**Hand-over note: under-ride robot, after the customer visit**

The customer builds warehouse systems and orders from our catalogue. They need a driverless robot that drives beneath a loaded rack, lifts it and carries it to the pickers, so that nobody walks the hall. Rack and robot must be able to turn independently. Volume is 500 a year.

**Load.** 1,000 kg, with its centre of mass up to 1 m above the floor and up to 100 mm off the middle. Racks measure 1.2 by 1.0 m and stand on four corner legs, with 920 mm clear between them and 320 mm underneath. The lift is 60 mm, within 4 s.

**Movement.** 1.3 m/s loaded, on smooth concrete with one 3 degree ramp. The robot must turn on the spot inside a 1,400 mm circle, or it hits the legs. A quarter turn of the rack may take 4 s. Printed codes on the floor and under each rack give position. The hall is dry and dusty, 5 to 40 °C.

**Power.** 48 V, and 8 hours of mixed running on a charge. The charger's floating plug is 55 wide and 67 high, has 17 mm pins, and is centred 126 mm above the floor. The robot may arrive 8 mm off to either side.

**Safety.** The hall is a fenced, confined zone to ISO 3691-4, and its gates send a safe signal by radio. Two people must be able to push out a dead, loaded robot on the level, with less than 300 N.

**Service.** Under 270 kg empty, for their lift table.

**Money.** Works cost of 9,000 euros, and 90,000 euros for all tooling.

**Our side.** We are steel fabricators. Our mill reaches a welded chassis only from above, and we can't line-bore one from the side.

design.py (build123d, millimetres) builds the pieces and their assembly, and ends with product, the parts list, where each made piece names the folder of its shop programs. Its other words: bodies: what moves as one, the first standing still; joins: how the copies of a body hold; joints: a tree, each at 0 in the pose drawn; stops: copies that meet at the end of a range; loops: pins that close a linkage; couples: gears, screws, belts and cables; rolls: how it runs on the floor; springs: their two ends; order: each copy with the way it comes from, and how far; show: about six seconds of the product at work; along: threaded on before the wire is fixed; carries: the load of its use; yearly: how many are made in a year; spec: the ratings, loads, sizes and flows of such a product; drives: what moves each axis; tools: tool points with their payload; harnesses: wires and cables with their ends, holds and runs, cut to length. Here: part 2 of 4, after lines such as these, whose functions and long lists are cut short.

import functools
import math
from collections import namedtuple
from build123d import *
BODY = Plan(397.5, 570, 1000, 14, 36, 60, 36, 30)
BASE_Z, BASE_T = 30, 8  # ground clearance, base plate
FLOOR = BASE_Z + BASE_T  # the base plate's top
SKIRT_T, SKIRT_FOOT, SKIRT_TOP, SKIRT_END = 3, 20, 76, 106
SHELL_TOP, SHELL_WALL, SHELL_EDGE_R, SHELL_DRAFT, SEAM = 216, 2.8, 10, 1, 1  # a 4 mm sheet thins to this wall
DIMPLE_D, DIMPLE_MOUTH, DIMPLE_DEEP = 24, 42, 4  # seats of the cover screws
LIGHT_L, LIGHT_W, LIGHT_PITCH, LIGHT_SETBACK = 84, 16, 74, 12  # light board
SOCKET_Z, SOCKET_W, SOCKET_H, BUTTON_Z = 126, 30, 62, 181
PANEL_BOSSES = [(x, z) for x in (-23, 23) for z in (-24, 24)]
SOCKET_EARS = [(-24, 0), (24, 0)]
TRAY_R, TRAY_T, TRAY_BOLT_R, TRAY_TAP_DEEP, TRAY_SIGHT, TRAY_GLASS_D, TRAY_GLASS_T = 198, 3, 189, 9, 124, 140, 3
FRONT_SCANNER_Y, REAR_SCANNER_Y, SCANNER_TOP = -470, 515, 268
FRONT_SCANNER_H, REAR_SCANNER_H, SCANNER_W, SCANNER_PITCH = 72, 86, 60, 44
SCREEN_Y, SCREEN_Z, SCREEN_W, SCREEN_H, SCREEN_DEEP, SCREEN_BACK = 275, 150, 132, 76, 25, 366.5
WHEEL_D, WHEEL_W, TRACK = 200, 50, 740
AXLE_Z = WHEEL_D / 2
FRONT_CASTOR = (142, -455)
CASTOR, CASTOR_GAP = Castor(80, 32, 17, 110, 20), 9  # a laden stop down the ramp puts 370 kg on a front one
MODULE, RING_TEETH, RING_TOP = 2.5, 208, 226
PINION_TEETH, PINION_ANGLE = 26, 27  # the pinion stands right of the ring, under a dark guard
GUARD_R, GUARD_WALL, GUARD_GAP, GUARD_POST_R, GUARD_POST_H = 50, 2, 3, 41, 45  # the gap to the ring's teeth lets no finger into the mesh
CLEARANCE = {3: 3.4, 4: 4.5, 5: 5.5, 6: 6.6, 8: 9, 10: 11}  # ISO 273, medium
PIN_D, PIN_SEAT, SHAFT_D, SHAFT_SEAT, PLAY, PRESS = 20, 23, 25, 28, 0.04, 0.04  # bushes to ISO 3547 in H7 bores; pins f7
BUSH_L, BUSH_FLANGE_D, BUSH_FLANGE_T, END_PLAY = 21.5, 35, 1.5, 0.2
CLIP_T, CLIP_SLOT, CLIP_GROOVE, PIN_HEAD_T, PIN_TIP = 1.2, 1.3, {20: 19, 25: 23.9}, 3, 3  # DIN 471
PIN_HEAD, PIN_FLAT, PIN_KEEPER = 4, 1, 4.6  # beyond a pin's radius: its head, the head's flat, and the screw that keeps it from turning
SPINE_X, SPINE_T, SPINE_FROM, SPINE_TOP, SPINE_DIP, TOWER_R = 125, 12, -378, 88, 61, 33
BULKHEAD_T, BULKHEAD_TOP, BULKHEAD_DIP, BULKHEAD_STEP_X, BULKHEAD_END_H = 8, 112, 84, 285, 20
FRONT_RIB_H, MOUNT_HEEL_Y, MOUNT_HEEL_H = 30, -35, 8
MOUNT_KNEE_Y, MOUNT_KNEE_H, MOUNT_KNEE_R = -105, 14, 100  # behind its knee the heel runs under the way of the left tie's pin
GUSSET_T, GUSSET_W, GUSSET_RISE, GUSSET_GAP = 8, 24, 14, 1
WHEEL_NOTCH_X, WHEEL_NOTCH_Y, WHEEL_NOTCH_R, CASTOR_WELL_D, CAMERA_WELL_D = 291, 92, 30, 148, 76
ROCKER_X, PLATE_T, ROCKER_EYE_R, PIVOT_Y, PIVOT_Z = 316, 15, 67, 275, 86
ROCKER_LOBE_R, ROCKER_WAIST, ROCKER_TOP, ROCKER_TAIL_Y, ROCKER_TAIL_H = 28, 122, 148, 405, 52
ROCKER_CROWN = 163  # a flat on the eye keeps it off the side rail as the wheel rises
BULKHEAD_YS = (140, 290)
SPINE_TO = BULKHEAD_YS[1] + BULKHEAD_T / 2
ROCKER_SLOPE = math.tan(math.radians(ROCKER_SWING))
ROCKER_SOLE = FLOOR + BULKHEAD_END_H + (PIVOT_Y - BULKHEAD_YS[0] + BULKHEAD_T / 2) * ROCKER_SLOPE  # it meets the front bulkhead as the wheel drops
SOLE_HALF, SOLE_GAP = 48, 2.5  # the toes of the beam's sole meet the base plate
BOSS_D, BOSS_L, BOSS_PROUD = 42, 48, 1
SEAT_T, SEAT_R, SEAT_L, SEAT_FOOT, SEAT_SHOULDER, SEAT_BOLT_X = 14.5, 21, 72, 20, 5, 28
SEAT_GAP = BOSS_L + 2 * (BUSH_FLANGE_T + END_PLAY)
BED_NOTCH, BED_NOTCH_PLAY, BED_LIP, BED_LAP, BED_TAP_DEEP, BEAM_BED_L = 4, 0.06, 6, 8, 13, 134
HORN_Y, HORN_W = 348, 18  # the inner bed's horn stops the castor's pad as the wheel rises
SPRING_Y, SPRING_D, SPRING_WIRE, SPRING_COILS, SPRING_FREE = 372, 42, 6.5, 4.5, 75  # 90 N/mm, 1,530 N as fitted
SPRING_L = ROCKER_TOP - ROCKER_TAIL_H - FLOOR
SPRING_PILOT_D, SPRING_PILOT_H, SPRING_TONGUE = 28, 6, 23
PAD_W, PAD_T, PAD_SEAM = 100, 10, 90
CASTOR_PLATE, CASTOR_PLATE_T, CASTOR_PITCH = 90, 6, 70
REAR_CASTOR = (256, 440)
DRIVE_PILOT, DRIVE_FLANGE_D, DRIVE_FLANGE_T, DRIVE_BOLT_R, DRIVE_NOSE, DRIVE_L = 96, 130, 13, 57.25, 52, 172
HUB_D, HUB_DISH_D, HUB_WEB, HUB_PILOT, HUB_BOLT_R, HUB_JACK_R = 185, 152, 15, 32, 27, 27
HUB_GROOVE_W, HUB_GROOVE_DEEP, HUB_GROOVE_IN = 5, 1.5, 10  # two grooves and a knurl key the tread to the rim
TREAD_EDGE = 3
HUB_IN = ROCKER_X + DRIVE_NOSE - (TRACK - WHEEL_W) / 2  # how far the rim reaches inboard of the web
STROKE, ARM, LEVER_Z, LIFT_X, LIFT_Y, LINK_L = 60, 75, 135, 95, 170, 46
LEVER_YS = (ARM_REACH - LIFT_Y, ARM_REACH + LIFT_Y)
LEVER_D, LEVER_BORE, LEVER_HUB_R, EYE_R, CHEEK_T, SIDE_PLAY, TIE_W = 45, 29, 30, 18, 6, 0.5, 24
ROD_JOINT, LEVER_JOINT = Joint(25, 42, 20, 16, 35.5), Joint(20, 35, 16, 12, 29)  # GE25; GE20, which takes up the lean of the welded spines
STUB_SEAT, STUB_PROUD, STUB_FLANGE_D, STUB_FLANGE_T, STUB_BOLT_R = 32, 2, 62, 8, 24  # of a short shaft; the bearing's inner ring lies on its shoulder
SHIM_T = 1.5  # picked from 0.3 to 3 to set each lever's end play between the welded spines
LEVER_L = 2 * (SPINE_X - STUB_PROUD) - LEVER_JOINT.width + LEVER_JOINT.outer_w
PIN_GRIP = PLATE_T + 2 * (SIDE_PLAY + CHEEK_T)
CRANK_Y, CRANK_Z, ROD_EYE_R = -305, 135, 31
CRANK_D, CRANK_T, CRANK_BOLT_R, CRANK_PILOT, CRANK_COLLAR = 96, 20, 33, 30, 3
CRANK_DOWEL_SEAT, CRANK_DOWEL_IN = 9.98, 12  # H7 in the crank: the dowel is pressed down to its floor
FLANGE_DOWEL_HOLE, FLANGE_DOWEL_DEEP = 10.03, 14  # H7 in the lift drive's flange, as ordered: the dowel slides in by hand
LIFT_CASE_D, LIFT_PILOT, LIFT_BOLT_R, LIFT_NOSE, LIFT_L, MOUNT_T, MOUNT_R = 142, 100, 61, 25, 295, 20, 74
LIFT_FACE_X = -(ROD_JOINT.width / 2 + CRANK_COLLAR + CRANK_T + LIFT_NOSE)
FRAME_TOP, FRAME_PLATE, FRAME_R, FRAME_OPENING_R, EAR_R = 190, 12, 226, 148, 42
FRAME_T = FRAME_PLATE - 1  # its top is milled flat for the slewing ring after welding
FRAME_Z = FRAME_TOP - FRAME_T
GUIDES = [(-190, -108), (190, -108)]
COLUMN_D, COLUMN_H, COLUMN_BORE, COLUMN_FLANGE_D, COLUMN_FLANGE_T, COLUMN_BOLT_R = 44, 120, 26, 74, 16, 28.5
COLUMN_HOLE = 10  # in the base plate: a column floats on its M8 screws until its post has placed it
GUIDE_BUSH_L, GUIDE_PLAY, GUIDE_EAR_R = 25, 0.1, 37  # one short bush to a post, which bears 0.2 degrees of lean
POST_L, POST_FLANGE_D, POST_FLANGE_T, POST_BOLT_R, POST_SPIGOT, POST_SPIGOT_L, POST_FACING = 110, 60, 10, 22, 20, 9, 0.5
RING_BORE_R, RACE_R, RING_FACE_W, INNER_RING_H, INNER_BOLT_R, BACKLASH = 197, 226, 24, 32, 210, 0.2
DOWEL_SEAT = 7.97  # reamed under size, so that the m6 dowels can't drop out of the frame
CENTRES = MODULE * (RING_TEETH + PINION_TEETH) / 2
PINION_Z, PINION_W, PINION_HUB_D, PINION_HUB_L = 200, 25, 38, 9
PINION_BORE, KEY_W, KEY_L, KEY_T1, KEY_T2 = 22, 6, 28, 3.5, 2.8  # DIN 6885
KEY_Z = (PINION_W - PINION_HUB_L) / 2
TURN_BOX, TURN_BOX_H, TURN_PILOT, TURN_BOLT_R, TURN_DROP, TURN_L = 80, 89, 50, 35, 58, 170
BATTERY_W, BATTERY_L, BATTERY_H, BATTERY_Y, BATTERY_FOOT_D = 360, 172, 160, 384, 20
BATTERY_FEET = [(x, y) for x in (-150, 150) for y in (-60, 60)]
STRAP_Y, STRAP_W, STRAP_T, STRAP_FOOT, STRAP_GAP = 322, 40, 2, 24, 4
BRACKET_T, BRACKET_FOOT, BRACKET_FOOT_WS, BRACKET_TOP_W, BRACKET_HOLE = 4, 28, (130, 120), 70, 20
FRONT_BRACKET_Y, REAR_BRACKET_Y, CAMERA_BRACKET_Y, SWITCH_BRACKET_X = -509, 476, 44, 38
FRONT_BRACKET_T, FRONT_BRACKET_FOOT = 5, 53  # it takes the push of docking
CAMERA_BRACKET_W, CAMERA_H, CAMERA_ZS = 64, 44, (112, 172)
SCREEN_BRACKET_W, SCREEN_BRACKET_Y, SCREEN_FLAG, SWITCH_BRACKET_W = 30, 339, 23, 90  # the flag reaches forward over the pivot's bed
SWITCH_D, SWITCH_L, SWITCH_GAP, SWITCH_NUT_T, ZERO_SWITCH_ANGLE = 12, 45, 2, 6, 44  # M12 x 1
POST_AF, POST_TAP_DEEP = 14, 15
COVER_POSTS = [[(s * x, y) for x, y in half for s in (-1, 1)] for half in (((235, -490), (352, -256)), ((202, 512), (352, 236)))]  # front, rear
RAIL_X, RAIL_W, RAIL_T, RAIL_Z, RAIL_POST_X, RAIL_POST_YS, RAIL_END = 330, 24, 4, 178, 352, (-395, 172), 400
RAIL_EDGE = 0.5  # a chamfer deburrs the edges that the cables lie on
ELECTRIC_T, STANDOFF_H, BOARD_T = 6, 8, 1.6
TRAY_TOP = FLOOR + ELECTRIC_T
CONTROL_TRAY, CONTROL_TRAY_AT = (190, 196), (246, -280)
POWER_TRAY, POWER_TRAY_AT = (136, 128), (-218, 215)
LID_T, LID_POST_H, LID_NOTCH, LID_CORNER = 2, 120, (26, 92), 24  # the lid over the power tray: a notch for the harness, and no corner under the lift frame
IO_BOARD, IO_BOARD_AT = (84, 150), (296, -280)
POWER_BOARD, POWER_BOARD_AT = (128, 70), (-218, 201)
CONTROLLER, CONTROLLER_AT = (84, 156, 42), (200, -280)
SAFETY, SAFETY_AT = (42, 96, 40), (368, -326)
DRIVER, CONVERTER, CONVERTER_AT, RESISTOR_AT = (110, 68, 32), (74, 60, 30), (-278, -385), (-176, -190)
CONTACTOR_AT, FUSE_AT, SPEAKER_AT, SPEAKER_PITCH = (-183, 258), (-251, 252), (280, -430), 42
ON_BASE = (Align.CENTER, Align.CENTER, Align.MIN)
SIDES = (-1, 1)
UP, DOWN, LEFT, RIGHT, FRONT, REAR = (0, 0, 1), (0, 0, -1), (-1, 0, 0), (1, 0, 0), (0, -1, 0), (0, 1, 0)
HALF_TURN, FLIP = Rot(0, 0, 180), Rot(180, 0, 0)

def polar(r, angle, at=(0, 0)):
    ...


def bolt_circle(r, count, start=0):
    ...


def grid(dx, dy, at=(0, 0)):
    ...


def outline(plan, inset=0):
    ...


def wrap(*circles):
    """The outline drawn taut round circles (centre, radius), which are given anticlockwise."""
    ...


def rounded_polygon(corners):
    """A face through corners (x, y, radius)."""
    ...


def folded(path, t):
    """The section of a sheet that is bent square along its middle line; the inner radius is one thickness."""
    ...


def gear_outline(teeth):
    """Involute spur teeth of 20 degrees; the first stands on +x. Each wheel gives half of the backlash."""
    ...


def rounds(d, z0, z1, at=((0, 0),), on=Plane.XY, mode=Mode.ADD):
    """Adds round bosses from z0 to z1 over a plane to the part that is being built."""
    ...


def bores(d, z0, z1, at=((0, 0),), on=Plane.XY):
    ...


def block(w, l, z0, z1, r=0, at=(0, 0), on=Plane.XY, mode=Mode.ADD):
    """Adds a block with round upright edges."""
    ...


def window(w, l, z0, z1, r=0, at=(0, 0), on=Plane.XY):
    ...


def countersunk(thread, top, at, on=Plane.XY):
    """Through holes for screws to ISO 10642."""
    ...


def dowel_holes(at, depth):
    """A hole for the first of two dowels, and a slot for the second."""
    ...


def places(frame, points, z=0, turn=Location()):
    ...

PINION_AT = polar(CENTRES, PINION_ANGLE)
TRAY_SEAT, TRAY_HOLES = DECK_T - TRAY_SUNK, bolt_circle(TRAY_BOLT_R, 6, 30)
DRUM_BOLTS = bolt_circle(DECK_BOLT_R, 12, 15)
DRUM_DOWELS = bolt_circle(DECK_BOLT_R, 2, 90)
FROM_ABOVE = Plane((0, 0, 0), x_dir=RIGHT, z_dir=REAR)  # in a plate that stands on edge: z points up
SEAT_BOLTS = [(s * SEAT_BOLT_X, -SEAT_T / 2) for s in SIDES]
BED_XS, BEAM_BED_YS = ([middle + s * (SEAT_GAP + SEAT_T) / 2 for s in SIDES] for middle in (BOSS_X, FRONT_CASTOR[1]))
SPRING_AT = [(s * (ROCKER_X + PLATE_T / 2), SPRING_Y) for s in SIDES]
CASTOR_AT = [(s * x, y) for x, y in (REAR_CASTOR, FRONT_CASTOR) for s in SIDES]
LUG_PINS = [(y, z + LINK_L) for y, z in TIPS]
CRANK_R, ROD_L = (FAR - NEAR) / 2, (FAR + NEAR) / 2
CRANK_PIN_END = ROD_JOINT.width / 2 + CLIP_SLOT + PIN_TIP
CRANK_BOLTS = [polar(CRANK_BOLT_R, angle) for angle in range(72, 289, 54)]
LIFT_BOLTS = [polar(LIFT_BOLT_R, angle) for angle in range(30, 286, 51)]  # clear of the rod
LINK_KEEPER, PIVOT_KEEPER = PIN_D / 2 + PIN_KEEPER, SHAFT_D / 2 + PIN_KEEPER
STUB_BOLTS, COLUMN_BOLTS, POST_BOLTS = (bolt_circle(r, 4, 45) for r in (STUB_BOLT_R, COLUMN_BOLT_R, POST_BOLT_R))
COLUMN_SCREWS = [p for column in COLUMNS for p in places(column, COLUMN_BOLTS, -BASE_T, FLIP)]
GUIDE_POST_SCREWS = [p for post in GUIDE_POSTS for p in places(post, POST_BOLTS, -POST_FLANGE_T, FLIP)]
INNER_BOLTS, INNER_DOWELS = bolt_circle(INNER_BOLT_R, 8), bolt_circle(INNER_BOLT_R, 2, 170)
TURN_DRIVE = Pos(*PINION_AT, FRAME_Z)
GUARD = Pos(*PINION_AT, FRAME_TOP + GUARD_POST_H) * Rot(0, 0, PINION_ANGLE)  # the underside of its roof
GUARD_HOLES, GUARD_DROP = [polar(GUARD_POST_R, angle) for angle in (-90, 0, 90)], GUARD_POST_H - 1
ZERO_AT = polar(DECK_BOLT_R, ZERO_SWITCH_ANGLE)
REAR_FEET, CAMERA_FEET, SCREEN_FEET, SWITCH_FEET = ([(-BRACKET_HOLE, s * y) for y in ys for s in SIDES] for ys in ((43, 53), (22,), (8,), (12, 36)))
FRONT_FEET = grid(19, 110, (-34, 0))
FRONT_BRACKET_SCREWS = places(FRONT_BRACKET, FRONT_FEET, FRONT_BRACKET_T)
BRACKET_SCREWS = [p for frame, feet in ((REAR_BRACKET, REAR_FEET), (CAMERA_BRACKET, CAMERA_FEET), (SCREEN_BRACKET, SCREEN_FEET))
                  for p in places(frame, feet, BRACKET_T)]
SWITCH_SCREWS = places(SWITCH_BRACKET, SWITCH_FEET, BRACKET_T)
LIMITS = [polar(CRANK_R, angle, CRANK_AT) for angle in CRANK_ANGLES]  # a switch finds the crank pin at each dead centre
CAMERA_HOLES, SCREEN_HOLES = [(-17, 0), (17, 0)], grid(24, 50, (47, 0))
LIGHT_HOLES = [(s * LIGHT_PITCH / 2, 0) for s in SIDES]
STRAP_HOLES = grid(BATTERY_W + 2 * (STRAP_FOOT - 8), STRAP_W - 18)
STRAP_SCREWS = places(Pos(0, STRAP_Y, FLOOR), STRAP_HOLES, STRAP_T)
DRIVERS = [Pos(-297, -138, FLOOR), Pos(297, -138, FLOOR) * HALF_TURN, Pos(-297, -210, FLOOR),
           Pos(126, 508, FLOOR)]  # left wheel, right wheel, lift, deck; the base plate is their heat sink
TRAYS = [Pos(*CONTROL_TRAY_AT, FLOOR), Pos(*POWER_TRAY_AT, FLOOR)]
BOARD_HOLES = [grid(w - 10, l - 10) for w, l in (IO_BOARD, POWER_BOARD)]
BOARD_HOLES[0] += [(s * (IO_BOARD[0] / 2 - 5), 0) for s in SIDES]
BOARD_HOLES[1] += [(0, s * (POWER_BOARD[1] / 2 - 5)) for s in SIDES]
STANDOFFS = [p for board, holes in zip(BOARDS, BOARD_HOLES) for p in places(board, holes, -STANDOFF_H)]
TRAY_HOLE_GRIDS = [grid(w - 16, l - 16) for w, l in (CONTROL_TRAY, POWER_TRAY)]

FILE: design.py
LID_HOLES = [(x, y) for x, y in TRAY_HOLE_GRIDS[1] if x < 0 or y > 0]
LID_POSTS = places(TRAYS[1], LID_HOLES, ELECTRIC_T)  # they also hold the power tray down
TRAY_SCREWS = [p for tray, holes in zip(TRAYS, TRAY_HOLE_GRIDS) for p in places(tray, [at for at in holes if at not in LID_HOLES], ELECTRIC_T)]
UNIT_FOOT = 2.5  # the feet of the bought electric units
DRIVER_FEET, CONVERTER_FEET = grid(DRIVER[0] + 9, DRIVER[1] - 20), [(s * (CONVERTER[0] + 9) / 2, 0) for s in SIDES]
CONTROLLER_FEET, SMALL_FEET = grid(44, CONTROLLER[1] + 9), [(-24, 0), (24, 0)]
SAFETY_FEET, RESISTOR_FEET = [(0, s * (SAFETY[1] + 9) / 2) for s in SIDES], grid(37, 35)
CONVERTER_PLACE, SPEAKER, SAFETY_PLACE, RESISTOR = places(Location(), (CONVERTER_AT, SPEAKER_AT, SAFETY_AT, RESISTOR_AT), FLOOR)
CONTROLLER_PLACE, CONTACTOR, FUSE = places(Location(), (CONTROLLER_AT, CONTACTOR_AT, FUSE_AT), TRAY_TOP)
UNIT_SCREWS = [p for frame, feet in (*((d, DRIVER_FEET) for d in DRIVERS), (CONVERTER_PLACE, CONVERTER_FEET), (CONTROLLER_PLACE, CONTROLLER_FEET),
                                     (CONTACTOR, SMALL_FEET), (FUSE, SMALL_FEET), (SAFETY_PLACE, SAFETY_FEET), (RESISTOR, RESISTOR_FEET))
               for p in places(frame, feet, UNIT_FOOT)]
SPEAKER_SCREWS = places(SPEAKER, grid(SPEAKER_PITCH, SPEAKER_PITCH), UNIT_FOOT)
ANTENNA_AT = [(26, -66), (26, 66)]
POST_AT = COVER_POSTS[0] + COVER_POSTS[1]
RAIL_POST_AT = [(s * RAIL_POST_X, y) for y in RAIL_POST_YS for s in SIDES]
BASE_UNDER, POST_HOLES = Plane(Pos(0, 0, BASE_T) * FLIP), [(x, -y) for x, y in POST_AT + RAIL_POST_AT]  # the base plate, seen from below
RAIL_TIES, CROSS_TIES = (-330, -240, -150, -60, 60, 160, 260, 385), (-230, -115, 0, 115, 230)
MOUNTS = [Pos(x, y, FLOOR) * Rot(0, 0, angle) for x, y, angle in ((56, -130, 90), (-90, 522, 0), (6, 522, 0), (78, -205, 115))]
MOTOR_TIE = TURN_DRIVE * Pos(-30, TURN_L - 40, -TURN_DROP) * Rot(0, -90, 90)


def spots(frames, z=None):
    """Where frames stand in plan; with z, only those that lie below it."""
    return [(f.position.X, f.position.Y) for f in frames if z is None or f.position.Z < z]


# ---------------------------------------------------------------- chassis and suspension

TAB_L, TAB_H, SPINE_TABS, BULKHEAD_TABS = 30, 6, (-190, 180), (-210, 210)  # tabs locate the ribs for welding


def base_threads():
    return {3: spots(SPEAKER_SCREWS),
            4: spots([*BRACKET_SCREWS, *MOUNTS]) + spots(UNIT_SCREWS, TRAY_TOP),
            5: spots([*SWITCH_SCREWS, *STRAP_SCREWS, *TRAY_SCREWS, *LID_POSTS]) + SPRING_AT,
            6: spots(FRONT_BRACKET_SCREWS)}


def make_base_plate():
    with BuildPart() as plate:
        with BuildSketch():
            add(outline(BODY, SKIRT_T))
            with Locations([(s * BODY.half_w, 0) for s in SIDES]):
                RectangleRounded(2 * (BODY.half_w - WHEEL_NOTCH_X), 2 * WHEEL_NOTCH_Y, WHEEL_NOTCH_R, mode=Mode.SUBTRACT)
            with Locations(CASTOR_AT):
                Circle(CASTOR_WELL_D / 2, mode=Mode.SUBTRACT)
            Circle(CAMERA_WELL_D / 2, mode=Mode.SUBTRACT)
            with Locations(SPEAKER_AT), Locations((0, 0), *bolt_circle(17, 6)):
                Circle(4.5, mode=Mode.SUBTRACT)
            with Locations((0, BATTERY_Y)):
                RectangleRounded(BATTERY_W - 110, BATTERY_L - 50, 20, mode=Mode.SUBTRACT)  # cools the battery's floor
                with Locations(BATTERY_FEET):
                    Circle(BATTERY_FOOT_D / 2 + 0.25, mode=Mode.SUBTRACT)
            with Locations([(s * (SPINE_X + SPINE_T / 2), y) for s in SIDES for y in SPINE_TABS]):
                Rectangle(SPINE_T + 0.4, TAB_L + 0.4, mode=Mode.SUBTRACT)
            with Locations([(x, y) for x in BULKHEAD_TABS for y in BULKHEAD_YS]):
                Rectangle(TAB_L + 0.4, BULKHEAD_T + 0.4, mode=Mode.SUBTRACT)
            with Locations([(0, y) for y in BEAM_BED_YS]):
                Rectangle(TAB_L + 0.4, PLATE_T + 0.4, mode=Mode.SUBTRACT)
            with Locations((LIFT_FACE_X + MOUNT_T / 2, CRANK_Y)):
                Rectangle(MOUNT_T + 0.4, 2 * TAB_L + 0.4, mode=Mode.SUBTRACT)
        extrude(amount=BASE_T)
        for thread, at in base_threads().items():
            bores(thread, 0, BASE_T, at)
        bores(COLUMN_HOLE, 0, BASE_T, spots(COLUMN_SCREWS))
        countersunk(6, BASE_T, POST_HOLES, BASE_UNDER)
    return plate.part


def make_spine():
    def tower(y):
        top = LEVER_Z + TOWER_R
        return [(y + TOWER_R + 6, SPINE_TOP, 4), (y + TOWER_R, top, TOWER_R - 1), (y - TOWER_R, top, TOWER_R - 1), (y - TOWER_R - 6, SPINE_TOP, 8)]

    with BuildPart() as spine:
        with BuildSketch():
            add(rounded_polygon([(SPINE_FROM, FLOOR, 0), (SPINE_TO, FLOOR, 0), (SPINE_TO, SPINE_TOP, 4), *tower(LEVER_YS[1]), *tower(LEVER_YS[0]),
                                 (CRANK_Y + 100, SPINE_TOP, 20), (CRANK_Y + 45, SPINE_DIP, 20), (SPINE_FROM, SPINE_DIP, 4)]))
            with Locations([(y, FLOOR) for y in SPINE_TABS]):
                Rectangle(TAB_L, 2 * TAB_H)
        extrude(amount=SPINE_T)
        bores(STUB_SEAT, 0, SPINE_T, [(y, LEVER_Z) for y in LEVER_YS])
        bores(6, 0, SPINE_T, [(y + dy, LEVER_Z + dz) for y in LEVER_YS for dy, dz in STUB_BOLTS])
    return spine.part


def make_bulkhead():
    """It runs from skirt to skirt, over the spines and under the rockers. On the left it walls in the power tray; on the right it dips under the turn drive."""
    arch, step, skirt, end = SPINE_X + SPINE_T + 0.2, BULKHEAD_STEP_X, BODY.half_w - SKIRT_T - 0.1, FLOOR + BULKHEAD_END_H
    side = [(arch, SPINE_TOP + 0.2, 0), (arch, FLOOR, 0), (skirt - 4, FLOOR, 0), (skirt, FLOOR + 4, 0), (skirt, end, 0),
            (BED_XS[0], end, 0), (BED_XS[0], BED_Z - 1, 0), (step, BED_Z - 1, 8)]  # it meets the inner bed just under the notch
    top = [(step, BULKHEAD_DIP, 10), (arch + 76, BULKHEAD_DIP, 20), (arch + 30, BULKHEAD_TOP, 30), (-step, BULKHEAD_TOP, 10)]
    with BuildPart() as bulkhead:
        with BuildSketch():
            add(rounded_polygon(side + top + [(-x, z, r) for x, z, r in side[::-1]]))
            with Locations([(x, FLOOR) for x in BULKHEAD_TABS]):
                Rectangle(TAB_L, 2 * TAB_H)
            with Locations([(s * x, FLOOR + BED_LAP) for s in SIDES for x in BED_XS]):  # half laps for the beds
                Rectangle(PLATE_T + 0.4, BULKHEAD_END_H, align=(Align.CENTER, Align.MIN), mode=Mode.SUBTRACT)
        extrude(amount=BULKHEAD_T)
    return bulkhead.part


def make_front_rib():
    with BuildPart() as rib:
        Box(2 * SPINE_X - 0.4, FRONT_RIB_H, SPINE_T, align=ON_BASE)
    return rib.part


def make_skirt_gusset():
    """It braces the skirt, and its nose leads in and backs the cover's lower edge."""
    skirt = SKIRT_TOP - FLOOR
    top = skirt + GUSSET_RISE
    with BuildPart() as gusset:
        extrude(rounded_polygon([(4, 0, 0), (GUSSET_W, 0, 0), (GUSSET_W / 2, top, 3), (GUSSET_GAP + 3, top, 2), (GUSSET_GAP, top - 7, 0),
                                 (GUSSET_GAP, skirt, 0), (0, skirt - 2, 0), (0, 4, 0)]), amount=GUSSET_T)
    return gusset.part


def make_motor_mount():
    """It butts on the front rib; its long heel carries the rod's pull past the dip in the spines, and runs out low, so that it bends with the base plate."""
    foot, toe, heel = FLOOR - CRANK_Z, SPINE_FROM + SPINE_T - CRANK_Y, MOUNT_HEEL_Y - CRANK_Y
    with BuildPart() as mount:
        with BuildSketch():
            Circle(MOUNT_R)
            add(rounded_polygon([(toe, foot, 0), (heel, foot, 0), (heel, foot + MOUNT_HEEL_H, 0),
                                 (MOUNT_KNEE_Y - CRANK_Y, foot + MOUNT_KNEE_H, MOUNT_KNEE_R), (*polar(MOUNT_R - 2, 40), 0), (toe, 0, 0)]))
            with Locations((0, foot)):
                Rectangle(2 * TAB_L - 2, 2 * TAB_H)  # short by what the plasma torch strays
        extrude(amount=MOUNT_T)
        bores(LIFT_PILOT, 0, MOUNT_T)
        bores(CLEARANCE[10], 0, MOUNT_T, LIFT_BOLTS)
    return mount.part


def make_rocker():
    under = ROCKER_TOP - ROCKER_TAIL_H
    with BuildPart() as rocker:
        with BuildSketch():
            for at, r in (((0, AXLE_Z), ROCKER_EYE_R), ((PIVOT_Y, PIVOT_Z), ROCKER_LOBE_R)):
                with Locations(at):
                    Circle(r)
            add(rounded_polygon([(0, ROCKER_SOLE, 0), (PIVOT_Y + 20, ROCKER_SOLE, 0), (SPRING_Y - SPRING_D / 2 - 8, under, 20), (ROCKER_TAIL_Y, under, 4),
                                 (ROCKER_TAIL_Y, ROCKER_TOP, 12), (PIVOT_Y, ROCKER_TOP, 200), (85, ROCKER_WAIST, 50), (35, 152, 0)]))
            with Locations((SPRING_Y, under)):
                RectangleRounded(SPRING_TONGUE, 2 * SPRING_PILOT_H, 3)
            split(bisect_by=FROM_ABOVE.offset(ROCKER_CROWN), keep=Keep.BOTTOM)
        extrude(amount=PLATE_T)
        bores(DRIVE_PILOT, 0, PLATE_T, [(0, AXLE_Z)])
        bores(8, 0, PLATE_T, [(y, AXLE_Z + z) for y, z in bolt_circle(DRIVE_BOLT_R, 8, 22.5)])
        bores(BOSS_D + 0.3, 0, PLATE_T, [(PIVOT_Y, PIVOT_Z)])
    return rocker.part


def make_castor_beam():
    under, end = CASTOR.height + PAD_T, FRONT_CASTOR[0] + PAD_W / 2 - 8
    right = [(SOLE_HALF, FLOOR + SOLE_GAP, 0), (SOLE_HALF + 20, under, 20), (end, under, 0), (end, under + 14, 5), (SOLE_HALF, under + 36, 60)]
    with BuildPart() as beam:
        extrude(rounded_polygon(right + [(-x, z, r) for x, z, r in right[::-1]]), amount=PLATE_T)
        bores(BOSS_D + 0.3, 0, PLATE_T, [(0, PIVOT_Z)])
    return beam.part


def make_pivot_boss():
    with BuildPart() as boss:
        Cylinder(BOSS_D / 2, BOSS_L)
        Hole(SHAFT_SEAT / 2)
        chamfer(boss.edges().filter_by(GeomType.CIRCLE), 0.8)
    return boss.part


def make_castor_pad():
    with BuildPart() as pad:
        block(PAD_W, PAD_W, 0, PAD_T, 4)
        bores(8, 0, PAD_T, grid(CASTOR_PITCH, CASTOR_PITCH))
    return pad.part


def make_rocker_pad():
    """A rear castor's pad. It is welded to the rocker's tail, which ends short of the stop button."""
    half, seam, end = CASTOR_PLATE / 2, ROCKER_X - REAR_CASTOR[0], ROCKER_TAIL_Y - REAR_CASTOR[1]
    with BuildPart() as pad:
        extrude(rounded_polygon([(-half, -half, 8), (seam, end - PAD_SEAM, 0), (seam, end, 0), (half, end + 25, 20), (half, half, 8), (-half, half, 8)]),
                amount=PLATE_T)
        bores(8, 0, PLATE_T, grid(CASTOR_PITCH, CASTOR_PITCH))
    return pad.part


def seat_outline(stock=0):
    """With stock on its foot and both ends."""
    with BuildSketch() as seat:
        Circle(SEAT_R)
        split(bisect_by=FROM_ABOVE)
        with Locations((0, SEAT_SHOULDER)):
            Rectangle(SEAT_L + 2 * stock, SEAT_FOOT + SEAT_SHOULDER + stock, align=(Align.CENTER, Align.MAX))
    return seat.face()


def make_pivot_seat():
    flat = seat_outline()
    with BuildPart() as seat:
        extrude(flat, amount=SEAT_T, dir=UP)
        bores(SHAFT_D, 0, SEAT_T)
        chamfer(seat.edges().filter_by(GeomType.CIRCLE).filter_by(lambda e: math.isclose(e.radius, SHAFT_D / 2)).sort_by(Axis.Z)[-1], 0.5)
        bores(4, 0, SEAT_T, [(PIVOT_KEEPER, 0)])
        bores(CLEARANCE[8], -SEAT_FOOT, SEAT_SHOULDER, SEAT_BOLTS, FROM_ABOVE)
    return seat.part


BED_Z = PIVOT_Z - SEAT_FOOT  # the floor of a bed's notch


def bed_bolts(pivot):
    return [(pivot + s * SEAT_BOLT_X, -PLATE_T / 2) for s in SIDES]


def bed(flat, pivot, stock):
    """A rib under a pivot seat. With stock it is the blank that is welded in: its notch is smaller, and it has no threads yet."""
    with BuildPart() as rib:
        extrude(flat, amount=PLATE_T, dir=UP)
        window(SEAT_L + BED_NOTCH_PLAY - 2 * stock, PLATE_T, BED_Z + stock, BED_Z + BED_NOTCH, at=(pivot, -PLATE_T / 2), on=FROM_ABOVE)
        if not stock:
            bores(8, BED_Z - BED_TAP_DEEP, BED_Z, bed_bolts(pivot), FROM_ABOVE)
    return rib.part


def rocker_bed(tail, stock):
    """It is half-lapped over both bulkheads."""
    toe, low, lip = BULKHEAD_YS[0] - 20, FLOOR + BULKHEAD_END_H, PIVOT_Y - SEAT_L / 2 - BED_LIP
    with BuildSketch() as flat:
        add(rounded_polygon([(toe, FLOOR, 0), *tail, (lip, BED_Z + BED_NOTCH, 0), (toe, low, 5)]))
        with Locations([(y, FLOOR) for y in BULKHEAD_YS]):
            Rectangle(BULKHEAD_T + 0.4, 2 * BED_LAP + 0.4, mode=Mode.SUBTRACT)
    return bed(flat.face(), PIVOT_Y, stock)


def make_inner_bed(stock=0):
    horn = CASTOR.height - (HORN_Y - PIVOT_Y) * ROCKER_SLOPE
    return rocker_bed([(HORN_Y, FLOOR, 0), (HORN_Y, horn, 0), (HORN_Y - HORN_W, horn, 3), (PIVOT_Y + SEAT_L / 2 + BED_LIP, BED_Z + BED_NOTCH, 4)], stock)


def make_outer_bed(stock=0):
    heel = PIVOT_Y + SEAT_L / 2 + BED_LIP
    return rocker_bed([(heel, FLOOR, 0), (heel, BED_Z + BED_NOTCH, 0)], stock)


def make_beam_bed(stock=0):
    right = [(BEAM_BED_L / 2, FLOOR, 0), (BEAM_BED_L / 2, FLOOR + 14, 3), (SEAT_L / 2 + BED_LIP, BED_Z + BED_NOTCH, 0)]
    with BuildSketch() as flat:
        add(rounded_polygon(right + [(-x, z, r) for x, z, r in right[::-1]]))
        with Locations((0, FLOOR)):
            Rectangle(TAB_L, 2 * TAB_H)
    return bed(flat.face(), 0, stock)


def make_rocker_spring():
    with BuildPart() as spring:
        rounds(SPRING_D, 0, SPRING_L)
        bores(SPRING_D - 2 * SPRING_WIRE, 0, SPRING_L)
    return spring.part


def make_spring_pilot():
    with BuildPart() as pilot:
        rounds(SPRING_PILOT_D, 0, SPRING_PILOT_H)
        bores(CLEARANCE[5], 0, SPRING_PILOT_H)
    return pilot.part


def turned(profile):
    """A piece that is turned to a profile of (radius, z)."""
    with BuildPart() as piece:
        with BuildSketch(Plane.XZ):
            Polygon(*profile, align=None)
        revolve(axis=Axis.Z)
    return piece.part


PIVOT_GRIP = SEAT_GAP + 2 * SEAT_T


def pin_profile(d, grip):
    """A headed pin with a journal and a circlip groove; the head's underside is at z = 0."""
    r, head, groove, clip = (d - PLAY) / 2, d / 2 + PIN_HEAD, CLIP_GROOVE[d] / 2, grip + 0.1
    end = clip + CLIP_SLOT + PIN_TIP
    return [(0, -PIN_HEAD_T), (head, -PIN_HEAD_T), (head, 0), (r, 0), (r, clip), (groove, clip),
            (groove, clip + CLIP_SLOT), (r, clip + CLIP_SLOT), (r, end - 1), (r - 1, end), (0, end)]


def headed_pin(d, grip):
    """It slides in by hand; the flat of its head lies against a keeper screw."""
    blank = turned(pin_profile(d, grip))
    with BuildPart() as pin:
        add(blank)
        split(bisect_by=Plane.YZ.offset(d / 2 + PIN_FLAT), keep=Keep.BOTTOM)
    return pin.part


def make_pivot_pin():
    return headed_pin(SHAFT_D, PIVOT_GRIP)


def hub_rim():
    """The rim's profile, from its inner edge to its outer."""
    r, far = HUB_D / 2, WHEEL_W - HUB_IN
    starts = (HUB_GROOVE_IN - HUB_IN, far - HUB_GROOVE_IN - HUB_GROOVE_W)
    groove = ((0, 0), (HUB_GROOVE_DEEP, 0), (HUB_GROOVE_DEEP, HUB_GROOVE_W), (0, HUB_GROOVE_W))
    return [(r, -HUB_IN), *((r - deep, z + along) for z in starts for deep, along in groove), (r, far)]


def make_wheel_hub():
    dish, far = HUB_DISH_D / 2, WHEEL_W - HUB_IN
    blank = turned([(HUB_PILOT / 2, 1), (HUB_PILOT / 2 + 1, 0), (dish - 4, 0), (dish, -4), (dish, -HUB_IN), *hub_rim(),
                    (dish, far), (dish - 8, HUB_WEB), (HUB_PILOT / 2, HUB_WEB)])
    with BuildPart() as hub:
        add(blank)
        bores(CLEARANCE[5], 0, HUB_WEB, bolt_circle(HUB_BOLT_R, 8, 22.5))
        bores(6, 0, HUB_WEB, bolt_circle(HUB_JACK_R, 2))  # jacking holes
    return hub.part


def hub_envelope():
    return turned([(0, -HUB_IN), *hub_rim(), (0, WHEEL_W - HUB_IN)])


def make_tyre(stock=0):
    """With stock on its tread it is the tyre as it leaves the mould."""
    hub = hub_envelope()
    with BuildPart() as tyre:
        rounds(WHEEL_D + 2 * stock, -HUB_IN, WHEEL_W - HUB_IN)
        chamfer(tyre.edges().filter_by(GeomType.CIRCLE), TREAD_EDGE + stock)
        add(hub, mode=Mode.SUBTRACT)
    return tyre.part


# ---------------------------------------------------------------- lift and deck drive

def make_lever_shaft():
    with BuildPart() as shaft:
        Cylinder(LEVER_D / 2, LEVER_L)
        Hole(LEVER_BORE / 2)
        bores(LEVER_JOINT.d - PRESS, -LEVER_L / 2, LEVER_JOINT.outer_w - LEVER_L / 2)
        bores(LEVER_JOINT.d - PRESS, LEVER_L / 2 - LEVER_JOINT.outer_w, LEVER_L / 2)
        ends = shaft.faces().filter_by(Plane.XY).sort_by(Axis.Z)
        chamfer([*ends[0].edges(), *ends[-1].edges()], 0.8)
    return shaft.part


def eyed_plate(t, *eyes, keepers=()):
    """A plate drawn round its eyes (centre, outer radius, bore), and tapped for the keepers of their pins."""
    with BuildPart() as plate:
        extrude(wrap(*((at, r) for at, r, _ in eyes)), amount=t)
        for at, _, d in eyes:
            bores(d, 0, t, [at])
        for at in keepers:
            bores(4, 0, t, [at])
    return plate.part


def make_bell_crank():
    return eyed_plate(PLATE_T, ((0, 0), LEVER_HUB_R, LEVER_D + 0.3), ((-ARM, 0), EYE_R, PIN_SEAT), ((0, -ARM), EYE_R, PIN_SEAT))


def make_drive_arm():
    return eyed_plate(CHEEK_T, ((0, 0), LEVER_HUB_R, LEVER_D + 0.3), ((0, -ARM), EYE_R, PIN_D), keepers=[(0, LINK_KEEPER - ARM)])


def make_lift_link():
    return eyed_plate(CHEEK_T, ((0, 0), EYE_R, PIN_D), ((0, LINK_L), EYE_R, PIN_D), keepers=[(0, LINK_KEEPER), (0, LINK_L - LINK_KEEPER)])

def make_connecting_rod():
    return eyed_plate(PLATE_T, ((0, 0), ROD_EYE_R, ROD_JOINT.d - PRESS), ((ROD_L, 0), EYE_R + 1, PIN_SEAT))


def make_tie_bar():
    eyes = [(0, 0), (2 * LIFT_Y, 0)]
    with BuildPart() as bar:
        with BuildSketch() as flat:
            Rectangle(2 * LIFT_Y, TIE_W, align=(Align.MIN, Align.CENTER))
            with Locations(eyes):
                Circle(EYE_R)
            fillet([v for v in flat.vertices() if math.isclose(abs(v.Y), TIE_W / 2)], 15)
        extrude(amount=CHEEK_T)
        bores(PIN_D, 0, CHEEK_T, eyes)
        bores(4, 0, CHEEK_T, [(LINK_KEEPER, 0), (2 * LIFT_Y - LINK_KEEPER, 0)])
    return bar.part


def make_link_pin():
    return headed_pin(PIN_D, PIN_GRIP)


STUB_SHOULDER = SHIM_T + SPINE_T + STUB_PROUD  # from the flange's face
STUB_END = STUB_SHOULDER + LEVER_JOINT.width + 2


def make_short_shaft():
    """It is centred in the spine's bore and bolted on by its flange."""
    flange, seat, r = STUB_FLANGE_D / 2, (STUB_SEAT - PLAY / 2) / 2, (LEVER_JOINT.bore - PLAY / 2) / 2
    blank = turned([(0, -STUB_FLANGE_T), (flange, -STUB_FLANGE_T), (flange, 0), (seat, 0), (seat, STUB_SHOULDER - 0.4), (seat - 0.4, STUB_SHOULDER),
                    (r, STUB_SHOULDER), (r, STUB_END - 1), (r - 1, STUB_END), (0, STUB_END)])
    with BuildPart() as shaft:
        add(blank)
        bores(CLEARANCE[6], -STUB_FLANGE_T, 0, STUB_BOLTS)
    return shaft.part


def make_shaft_shim():
    with BuildPart() as shim:
        rounds(STUB_FLANGE_D, 0, SHIM_T)
        bores(STUB_SEAT + 1, 0, SHIM_T)
        bores(CLEARANCE[6], 0, SHIM_T, STUB_BOLTS)
    return shim.part


def make_crank():
    seat = CRANK_T + CRANK_COLLAR
    pin, groove, end = [(CRANK_R, 0)], seat + ROD_JOINT.width, seat + ROD_JOINT.width / 2 + CRANK_PIN_END
    with BuildPart() as crank:
        rounds(CRANK_D, 0, CRANK_T)
        rounds(SHAFT_D + 4, CRANK_T, seat, pin)
        rounds(SHAFT_D - PLAY / 2, seat, groove, pin)
        rounds(CLIP_GROOVE[SHAFT_D], groove, groove + CLIP_SLOT, pin)
        rounds(SHAFT_D - PLAY / 2, groove + CLIP_SLOT, end, pin)
        chamfer(crank.edges().sort_by(Axis.Z)[-1], 1)
        bores(CRANK_PILOT, 0, 6)
        bores(CRANK_DOWEL_SEAT, 0, CRANK_DOWEL_IN, pin)
        bores(CLEARANCE[10], 0, CRANK_T, CRANK_BOLTS)
        bores(18, CRANK_T - 11, CRANK_T, CRANK_BOLTS)
    return crank.part


def make_guide_column():
    with BuildPart() as column:
        rounds(COLUMN_FLANGE_D, 0, COLUMN_FLANGE_T)
        rounds(COLUMN_D, 0, COLUMN_H)
        bores(COLUMN_BORE, 0, COLUMN_H)
        bores(SHAFT_SEAT, COLUMN_H - GUIDE_BUSH_L - 1, COLUMN_H)
        chamfer(column.faces().sort_by(Axis.Z)[-1].edges(), 0.8)
        bores(8, 0, COLUMN_FLANGE_T, COLUMN_BOLTS)
    return column.part


def make_guide_post():
    """It hangs from the lift frame by a spigot and a bolted flange, whose face is at z = 0."""
    r, flange, spigot = (SHAFT_D - GUIDE_PLAY) / 2, POST_FLANGE_D / 2, (POST_SPIGOT - PLAY) / 2
    blank = turned([(0, -POST_L), (r - 1, -POST_L), (r, 1 - POST_L), (r, -POST_FLANGE_T), (flange, -POST_FLANGE_T), (flange, 0), (spigot, 0),
                    (spigot, POST_SPIGOT_L - 1), (spigot - 1, POST_SPIGOT_L), (0, POST_SPIGOT_L)])
    with BuildPart() as post:
        add(blank)
        bores(CLEARANCE[8], -POST_FLANGE_T, 0, POST_BOLTS)
    return post.part


LUG_TAB = 20


def make_lift_frame():
    with BuildPart() as frame:
        with BuildSketch():
            Circle(FRAME_R)
            for at, r, root in ((PINION_AT, EAR_R, EAR_R), (ZERO_AT, 18, 170), *((at, GUIDE_EAR_R, 170) for at in GUIDES)):
                add(wrap(((0, 0), root), (at, r)))
            with Locations(PINION_AT):
                Circle(GUARD_R)
            Circle(FRAME_OPENING_R, mode=Mode.SUBTRACT)
            with Locations(grid(2 * LIFT_X, 2 * LIFT_Y)):
                Rectangle(PLATE_T + 0.4, LUG_TAB + 0.4, mode=Mode.SUBTRACT)
        extrude(amount=FRAME_T)
        bores(8, 0, FRAME_T, INNER_BOLTS)
        bores(DOWEL_SEAT, 0, FRAME_T, INNER_DOWELS)
        bores(TURN_PILOT, 0, FRAME_T, [PINION_AT])
        bores(CLEARANCE[6], 0, FRAME_T, spots(places(TURN_DRIVE, bolt_circle(TURN_BOLT_R, 4, 45))))
        bores(SWITCH_D, 0, FRAME_T, [ZERO_AT])
        bores(4, 0, FRAME_T, spots(places(GUARD, GUARD_HOLES)))
        bores(POST_FLANGE_D + 2, 0, POST_FACING, GUIDES)  # faced after welding
        bores(POST_SPIGOT, 0, FRAME_T, GUIDES)
        bores(8, 0, FRAME_T, spots(GUIDE_POST_SCREWS))
    return frame.part


def make_frame_lug():
    top = FRAME_Z - LUG_PINS[0][1]
    with BuildPart() as lug:
        with BuildSketch():
            Circle(EYE_R)
            Rectangle(2 * EYE_R, top, align=(Align.CENTER, Align.MIN))
            Rectangle(LUG_TAB, top + FRAME_T - 3, align=(Align.CENTER, Align.MIN))
        extrude(amount=PLATE_T)
        bores(PIN_SEAT, 0, PLATE_T)
    return lug.part


def make_pinion():
    with BuildPart() as pinion:
        extrude(gear_outline(PINION_TEETH), amount=PINION_W, dir=UP)
        rounds(PINION_HUB_D, -PINION_HUB_L, 0)
        with BuildSketch():
            Circle(PINION_BORE / 2)
            Rectangle(PINION_BORE / 2 + KEY_T2, KEY_W, align=(Align.MIN, Align.CENTER))
        extrude(amount=PINION_W, both=True, mode=Mode.SUBTRACT)
    return pinion.part


def guard_body(inset):
    """All that lies within the guard's outside, or within a skin so far under it; it is open toward the ring."""
    height = GUARD_DROP + GUARD_WALL - inset
    lean, ring = height * math.tan(math.radians(1)), MODULE * (RING_TEETH / 2 + 1) + GUARD_GAP
    with BuildPart() as body:
        with Locations((0, 0, -GUARD_DROP)):
            Cone(GUARD_R - inset, GUARD_R - inset - lean, height, align=ON_BASE)
        fillet(body.edges().sort_by(Axis.Z)[-1], GUARD_WALL + 1.5 - inset)
        with Locations((-CENTRES, 0, -GUARD_DROP)):
            Cone(ring, ring + lean, height, rotation=(0, 0, 180), align=ON_BASE, mode=Mode.SUBTRACT)
    return body.part


def make_pinion_guard():
    outside, room = guard_body(0), guard_body(GUARD_WALL)
    with BuildPart() as guard:
        add(outside)
        add(room, mode=Mode.SUBTRACT)
        bores(CLEARANCE[4], 0, GUARD_WALL, GUARD_HOLES)
    return guard.part


# ---------------------------------------------------------------- brackets, trays, posts and rails

def bracket_path(height, top=0, t=BRACKET_T, toe=BRACKET_FOOT):
    """A bracket's middle line: foot, upright and, with top, a shelf that reaches so far in x."""
    half = t / 2
    foot = [(-toe, half), (-half, half)]
    return foot + ([(-half, height - half), (top, height - half)] if top else [(-half, height)])


FRONT_SHELF = (SCANNER_TOP - FRONT_SCANNER_H - FLOOR, FRONT_SCANNER_Y - FRONT_BRACKET_Y)  # its height, and the scanner's x
REAR_SHELF = (SCANNER_TOP - REAR_SCANNER_H - FLOOR, REAR_BRACKET_Y - REAR_SCANNER_Y)
FRONT_BRACKET_PATH = bracket_path(FRONT_SHELF[0], FRONT_SHELF[1] + SCANNER_W / 2, FRONT_BRACKET_T, FRONT_BRACKET_FOOT)
REAR_BRACKET_PATH = bracket_path(REAR_SHELF[0], REAR_SHELF[1] - SCANNER_W / 2)
CAMERA_BRACKET_PATH = bracket_path(CAMERA_ZS[1] + CAMERA_H / 2 - FLOOR)
SCREEN_BRACKET_PATH = bracket_path(SCREEN_Z + SCREEN_H / 2 - FLOOR)
SWITCH_BRACKET_PATH = bracket_path(CRANK_Z + 24 - FLOOR)


def scanner_bracket(path, t, foot_w, feet, waist, height, scanner_x):
    foot, top = foot_w / 2, BRACKET_TOP_W / 2
    right = [(foot, 0, 0), (foot, 30, 0), (top, waist, 0), (top, height, 0)]
    with BuildPart() as bracket:
        extrude(Plane.XZ * folded(path, t), amount=foot, both=True)
        extrude(Plane.YZ * rounded_polygon(right + [(-y, z, r) for y, z, r in right[::-1]]), amount=120, both=True, mode=Mode.INTERSECT)
        bores(CLEARANCE[feet[0]], 0, t, feet[1])
        bores(CLEARANCE[3], height - t, height, grid(SCANNER_PITCH, SCANNER_PITCH, (scanner_x, 0)))
    return bracket.part


def make_front_bracket():
    plain = scanner_bracket(FRONT_BRACKET_PATH, FRONT_BRACKET_T, BRACKET_FOOT_WS[0], (6, FRONT_FEET), 130, *FRONT_SHELF)
    socket = Plane.YZ.shift_origin((0, 0, SOCKET_Z - FLOOR))
    with BuildPart() as bracket:
        add(plain)
        window(SOCKET_W + 1, SOCKET_H + 1, -FRONT_BRACKET_T, 0, 4.5, on=socket)
        bores(CLEARANCE[3], -FRONT_BRACKET_T, 0, PANEL_BOSSES, socket)
        bores(4, -FRONT_BRACKET_T, 0, SOCKET_EARS, socket)
    return bracket.part


def make_rear_bracket():
    return scanner_bracket(REAR_BRACKET_PATH, BRACKET_T, BRACKET_FOOT_WS[1], (4, REAR_FEET), 70, *REAR_SHELF)


def make_camera_bracket():
    with BuildPart() as bracket:
        extrude(Plane.XZ * folded(CAMERA_BRACKET_PATH, BRACKET_T), amount=CAMERA_BRACKET_W / 2, both=True)
        bores(CLEARANCE[4], 0, BRACKET_T, CAMERA_FEET)
        bores(CLEARANCE[4], -BRACKET_T, 0, [(x, z - FLOOR) for x, _ in CAMERA_HOLES for z in CAMERA_ZS], Plane.YZ)
    return bracket.part


def make_camera_tray():
    with BuildPart() as tray:
        rounds(2 * TRAY_R, 0, TRAY_T)
        bores(TRAY_SIGHT, 0, TRAY_T)
        bores(CLEARANCE[4], 0, TRAY_T, TRAY_HOLES)
    return tray.part


def make_tray_glass():
    with BuildPart() as glass:
        rounds(TRAY_GLASS_D, -TRAY_GLASS_T, 0)
    return glass.part


def make_screen_bracket():
    with BuildPart() as bracket:
        extrude(Plane.XZ * folded(SCREEN_BRACKET_PATH, BRACKET_T), amount=SCREEN_BRACKET_W / 2, both=True)
        block(SCREEN_FLAG, SCREEN_H, -BRACKET_T, 0, at=(-(SCREEN_BRACKET_W + SCREEN_FLAG) / 2, SCREEN_Z - FLOOR), on=Plane.YZ)
        bores(CLEARANCE[4], 0, BRACKET_T, SCREEN_FEET)
        bores(CLEARANCE[4], -BRACKET_T, 0, [(y + SCREEN_Y - SCREEN_BRACKET_Y, z + SCREEN_Z - FLOOR) for y, z in SCREEN_HOLES], Plane.YZ)
    return bracket.part


def make_switch_bracket():
    with BuildPart() as bracket:
        extrude(Plane.XZ * folded(SWITCH_BRACKET_PATH, BRACKET_T), amount=SWITCH_BRACKET_W / 2, both=True)
        bores(CLEARANCE[5], 0, BRACKET_T, SWITCH_FEET)
        bores(SWITCH_D + 0.5, -BRACKET_T, 0, [(CRANK_Y - y, z - FLOOR) for y, z in LIMITS], Plane.YZ)
    return bracket.part


def strap_path():
    leg, half = (BATTERY_W + STRAP_T) / 2 + 0.5, STRAP_T / 2
    left = [(-BATTERY_W / 2 - STRAP_FOOT, half), (-leg, half), (-leg, BATTERY_H + STRAP_GAP + half)]
    return left + [(-x, z) for x, z in left[::-1]]


def make_battery_strap():
    with BuildPart() as strap:
        extrude(Plane.XZ * folded(strap_path(), STRAP_T), amount=STRAP_W / 2, both=True)
        bores(CLEARANCE[5], 0, STRAP_T, STRAP_HOLES)
    return strap.part


def electrics_tray(size, at):
    def taps(frames):
        return [(x - at[0], y - at[1]) for x, y in spots(frames) if abs(x - at[0]) < size[0] / 2 and abs(y - at[1]) < size[1] / 2]

    with BuildPart() as tray:
        block(*size, 0, ELECTRIC_T, 6)
        bores(CLEARANCE[5], 0, ELECTRIC_T, taps(TRAY_SCREWS + LID_POSTS))
        bores(4, 0, ELECTRIC_T, taps(UNIT_SCREWS))
        bores(3, 0, ELECTRIC_T, taps(STANDOFFS))
    return tray.part


def make_control_tray():
    return electrics_tray(CONTROL_TRAY, CONTROL_TRAY_AT)


def make_power_tray():
    return electrics_tray(POWER_TRAY, POWER_TRAY_AT)


def make_power_lid():
    """It keeps what falls past the slewing ring off the power board and the 48 V studs."""
    w, l = POWER_TRAY[0] / 2, POWER_TRAY[1] / 2
    with BuildPart() as lid:
        extrude(rounded_polygon([(-w, -l, 6), (w - LID_CORNER, -l, 6), (w, LID_CORNER - l, 6), (w, l, 6), (-w, l, 6)]), amount=LID_T)
        window(2 * LID_NOTCH[0], LID_NOTCH[1], 0, LID_T, 10, (-w, 0))
        bores(CLEARANCE[5], 0, LID_T, LID_HOLES)
    return lid.part


COVER_POST_H, RAIL_POST_H = SHELL_TOP - DIMPLE_DEEP - SHELL_WALL - FLOOR, RAIL_Z - FLOOR


def hexagon_post(height):
    with BuildPart() as post:
        with BuildSketch():
            RegularPolygon(POST_AF / 2, 6, major_radius=False)
        extrude(amount=height)
        bores(6, 0, POST_TAP_DEEP)
        bores(5, height - POST_TAP_DEEP, height)
    return post.part


def make_cover_post():
    return hexagon_post(COVER_POST_H)


def make_rail_post():
    return hexagon_post(RAIL_POST_H)


def make_side_rail():
    start, ear = RAIL_POST_YS[0] - RAIL_W / 2, RAIL_POST_X - RAIL_X
    with BuildPart() as rail:
        with BuildSketch():
            with Locations((0, (start + RAIL_END) / 2)):
                RectangleRounded(RAIL_W, RAIL_END - start, 4)
            with Locations([(ear / 2 + 3, y) for y in RAIL_POST_YS]):
                RectangleRounded(ear + 14, 20, 4)
            with Locations([(s * RAIL_W / 2, y) for s in SIDES for y in RAIL_TIES]):
                Circle(4, mode=Mode.SUBTRACT)  # waists keep the cable ties in place
        extrude(amount=RAIL_T)
        chamfer(rail.faces().sort_by(Axis.Z)[-1].edges(), RAIL_EDGE)
        bores(CLEARANCE[5], 0, RAIL_T, [(ear, y) for y in RAIL_POST_YS])
    return rail.part


def make_cross_rail():
    with BuildPart() as rail:
        with BuildSketch():
            RectangleRounded(2 * RAIL_POST_X + 20, RAIL_W, 4)
            with Locations([(x, s * RAIL_W / 2) for s in SIDES for x in CROSS_TIES]):
                Circle(4, mode=Mode.SUBTRACT)
        extrude(amount=RAIL_T)
        chamfer(rail.faces().sort_by(Axis.Z)[-1].edges(), RAIL_EDGE)
        bores(CLEARANCE[5], 0, RAIL_T, [(s * RAIL_POST_X, 0) for s in SIDES])
    return rail.part


def bare_board(size, holes):
    with BuildPart() as board:
        block(*size, 0, BOARD_T)
        bores(3.2, 0, BOARD_T, holes)
    return board.part


def make_io_board():
    return bare_board(IO_BOARD, BOARD_HOLES[0])


def make_power_board():
    return bare_board(POWER_BOARD, BOARD_HOLES[1])


def make_light_board():
    return bare_board((LIGHT_L, LIGHT_W), LIGHT_HOLES)


# ---------------------------------------------------------------- bought drives, bearings and castors

def servo_motor(side, z0, z1, on=Plane.XY):
    """Adds a servo motor from its tail at z0 to its flange at z1: encoder cap, brake, stator, flange."""
    block(side - 6, side - 6, z0, z0 + 22, side / 6, on=on)
    block(side, side, z0 + 22, z0 + 58, side / 6, on=on)
    block(side - 2, side - 2, z0 + 58, z1 - 10, side / 4, on=on)
    block(side, side, z1 - 10, z1, side / 6, on=on)


# Cable outlets of the motors, power and signal, in each unit's frame: (place, way out)
WHEEL_OUTLETS = [((x, 48, 48 - DRIVE_L), UP) for x in (7, -7)]
LIFT_OUTLETS = [((x, 48, 64 - LIFT_L), UP) for x in (7, -7)]
TURN_OUTLETS = [((x, TURN_L + 8, 16 - TURN_DROP), REAR) for x in (8, -8)]


def glands(outlets, length, sunk=0):
    for at, out in outlets:
        plane = Plane(at, z_dir=out)
        rounds(13, -length, 0, on=plane)
        if sunk:
            block(15, 17, -length - sunk, -length, on=Plane(Vector(at) - Vector(0, 1.5, 0), z_dir=out))


def make_wheel_drive():
    with BuildPart() as drive:
        rounds(DRIVE_FLANGE_D, -DRIVE_FLANGE_T, 0)
        rounds(DRIVE_PILOT - PLAY, -30, DRIVE_NOSE - 6)
        chamfer(drive.edges().sort_by(Axis.Z)[-1], 1)
        servo_motor(80, -DRIVE_L, -30)
        glands(WHEEL_OUTLETS, 8, 16)
        bores(CLEARANCE[8], -DRIVE_FLANGE_T, 0, bolt_circle(DRIVE_BOLT_R, 8, 22.5))
        bores(72.1, 10, DRIVE_NOSE)
    return drive.part


def make_wheel_drive_output():
    with BuildPart() as output:
        rounds(72, 10.1, DRIVE_NOSE)
        rounds(HUB_PILOT - PLAY, DRIVE_NOSE, DRIVE_NOSE + HUB_WEB)
        chamfer(output.edges().sort_by(Axis.Z)[-1], 1)
        bores(5, DRIVE_NOSE - 13, DRIVE_NOSE, bolt_circle(HUB_BOLT_R, 8, 22.5))
    return output.part


def make_lift_drive():
    with BuildPart() as drive:
        rounds(LIFT_PILOT - PLAY, 0, MOUNT_T - 1)
        chamfer(drive.edges().sort_by(Axis.Z)[-1], 1)
        rounds(LIFT_CASE_D, -92, 0)
        rounds(118, -135, -92)
        block(86, 86, -152, -135, 8)
        servo_motor(80, -LIFT_L, -152)
        glands(LIFT_OUTLETS, 8, 16)
        bores(10, -20, 0, LIFT_BOLTS)
        bores(88.1, -30, MOUNT_T)
    return drive.part


def make_lift_drive_output():
    with BuildPart() as output:
        rounds(88, -29.9, LIFT_NOSE)
        rounds(CRANK_PILOT - PLAY, LIFT_NOSE, LIFT_NOSE + 5)
        chamfer(output.edges().sort_by(Axis.Z)[-1], 1)
        bores(10, LIFT_NOSE - 20, LIFT_NOSE, CRANK_BOLTS)
        bores(FLANGE_DOWEL_HOLE, LIFT_NOSE - FLANGE_DOWEL_DEEP, LIFT_NOSE, [(CRANK_R, 0)])
    return output.part


def make_turn_drive():
    with BuildPart() as drive:
        rounds(TURN_PILOT - PLAY, 0, FRAME_T - 1)
        chamfer(drive.edges().sort_by(Axis.Z)[-1], 1)
        block(TURN_BOX, TURN_BOX, -TURN_BOX_H, 0, 16)
        servo_motor(60, -TURN_L, 5 - TURN_BOX / 2, Plane.XZ.shift_origin((0, 0, -TURN_DROP)))
        glands(TURN_OUTLETS, 8)
        bores(6, -12, 0, bolt_circle(TURN_BOLT_R, 4, 45))
        bores(30.1, -30, FRAME_T)
    return drive.part


TURN_SHAFT_END = PINION_Z - FRAME_Z + PINION_W - 0.5


def make_turn_drive_output():
    shoulder = PINION_Z - PINION_HUB_L - FRAME_Z
    with BuildPart() as output:
        rounds(30, -29.9, shoulder)
        rounds(PINION_BORE - PLAY / 2, shoulder, TURN_SHAFT_END)
        chamfer(output.edges().sort_by(Axis.Z)[-1], 0.5)
        with BuildSketch(Plane.YZ.offset(PINION_BORE / 2 - KEY_T1)), Locations((0, PINION_Z - FRAME_Z + KEY_Z)):
            SlotOverall(KEY_L, KEY_W, rotation=90)
        extrude(amount=KEY_W, mode=Mode.SUBTRACT)
        bores(8, TURN_SHAFT_END - 19, TURN_SHAFT_END)
    return output.part


def make_pinion_key():
    with BuildPart() as key:
        with BuildSketch():
            SlotOverall(KEY_L, KEY_W)
        extrude(amount=KEY_W)
    return key.part


RACE_Z = RING_TOP - FRAME_TOP - RING_FACE_W / 2 - 2


def make_slewing_inner_ring():
    with BuildPart() as ring:
        rounds(2 * RACE_R - 0.2, 0, INNER_RING_H)
        rounds(2 * RACE_R + 7.9, RACE_Z - 4.95, RACE_Z + 4.95)
        bores(2 * RING_BORE_R, 0, INNER_RING_H)
        bores(CLEARANCE[8], 0, INNER_RING_H, INNER_BOLTS)
        dowel_holes(INNER_DOWELS, 14)
    return ring.part


def make_slewing_gear_ring():
    top = RING_TOP - FRAME_TOP
    under = top - RING_FACE_W
    with BuildPart() as ring:
        with BuildSketch(Plane.XY.offset(under)):
            add(gear_outline(RING_TEETH))
            Circle(RACE_R, mode=Mode.SUBTRACT)
        extrude(amount=RING_FACE_W)
        bores(2 * RACE_R + 8, RACE_Z - 5, RACE_Z + 5)
        bores(8, top - 15, top, DRUM_BOLTS)
        bores(8, top - 12, top, DRUM_DOWELS)
        bores(16, under, under + 5, [ZERO_AT])  # the mark that the zero switch finds
    return ring.part


def make_spherical_inner_ring(joint):
    with BuildPart() as ring:
        Sphere(joint.ball_d / 2)
        Cylinder(joint.d / 2, joint.width, mode=Mode.INTERSECT)
        Hole(joint.bore / 2)
    return ring.part


def make_spherical_outer_ring(joint):
    with BuildPart() as ring:
        Cylinder(joint.d / 2, joint.outer_w)
        Sphere(joint.ball_d / 2 + 0.05, mode=Mode.SUBTRACT)
    return ring.part


def make_bush(bore, seat, length):
    with BuildPart() as bush:
        Cylinder(seat / 2, length, align=ON_BASE)
        chamfer(bush.edges().filter_by(GeomType.CIRCLE), 1, math.tan(math.radians(20)), reference=bush.faces().filter_by(GeomType.CYLINDER)[0])
        bores(bore, 0, length)
        chamfer(bush.edges().filter_by(GeomType.CIRCLE).filter_by(lambda e: math.isclose(e.radius, bore / 2)), 0.3)
        window(0.1 + 0.008 * seat, seat, 0, length, at=(0, -seat / 2))  # the joint
    return bush.part


def make_flanged_bush():
    r, seat, tip = SHAFT_D / 2, SHAFT_SEAT / 2, BUSH_FLANGE_T - BUSH_L
    return turned([(r, tip), (seat - 0.4, tip), (seat, tip + 0.6), (seat, 0), (BUSH_FLANGE_D / 2, 0), (BUSH_FLANGE_D / 2, BUSH_FLANGE_T),
                   (r + 0.8, BUSH_FLANGE_T), (r, BUSH_FLANGE_T - 0.8)])


def castor_axle(size):
    """Its place from the middle of the plate's top."""
    return size.trail, size.wheel_d / 2 - size.height


def make_castor_plate():
    with BuildPart() as plate:
        block(CASTOR_PLATE, CASTOR_PLATE, -CASTOR_PLATE_T, 0, 9)
        rounds(70, -17, -CASTOR_PLATE_T)
        bores(54.1, -17, -CASTOR_PLATE_T)
        bores(CLEARANCE[8], -CASTOR_PLATE_T, 0, grid(CASTOR_PITCH, CASTOR_PITCH))
    return plate.part
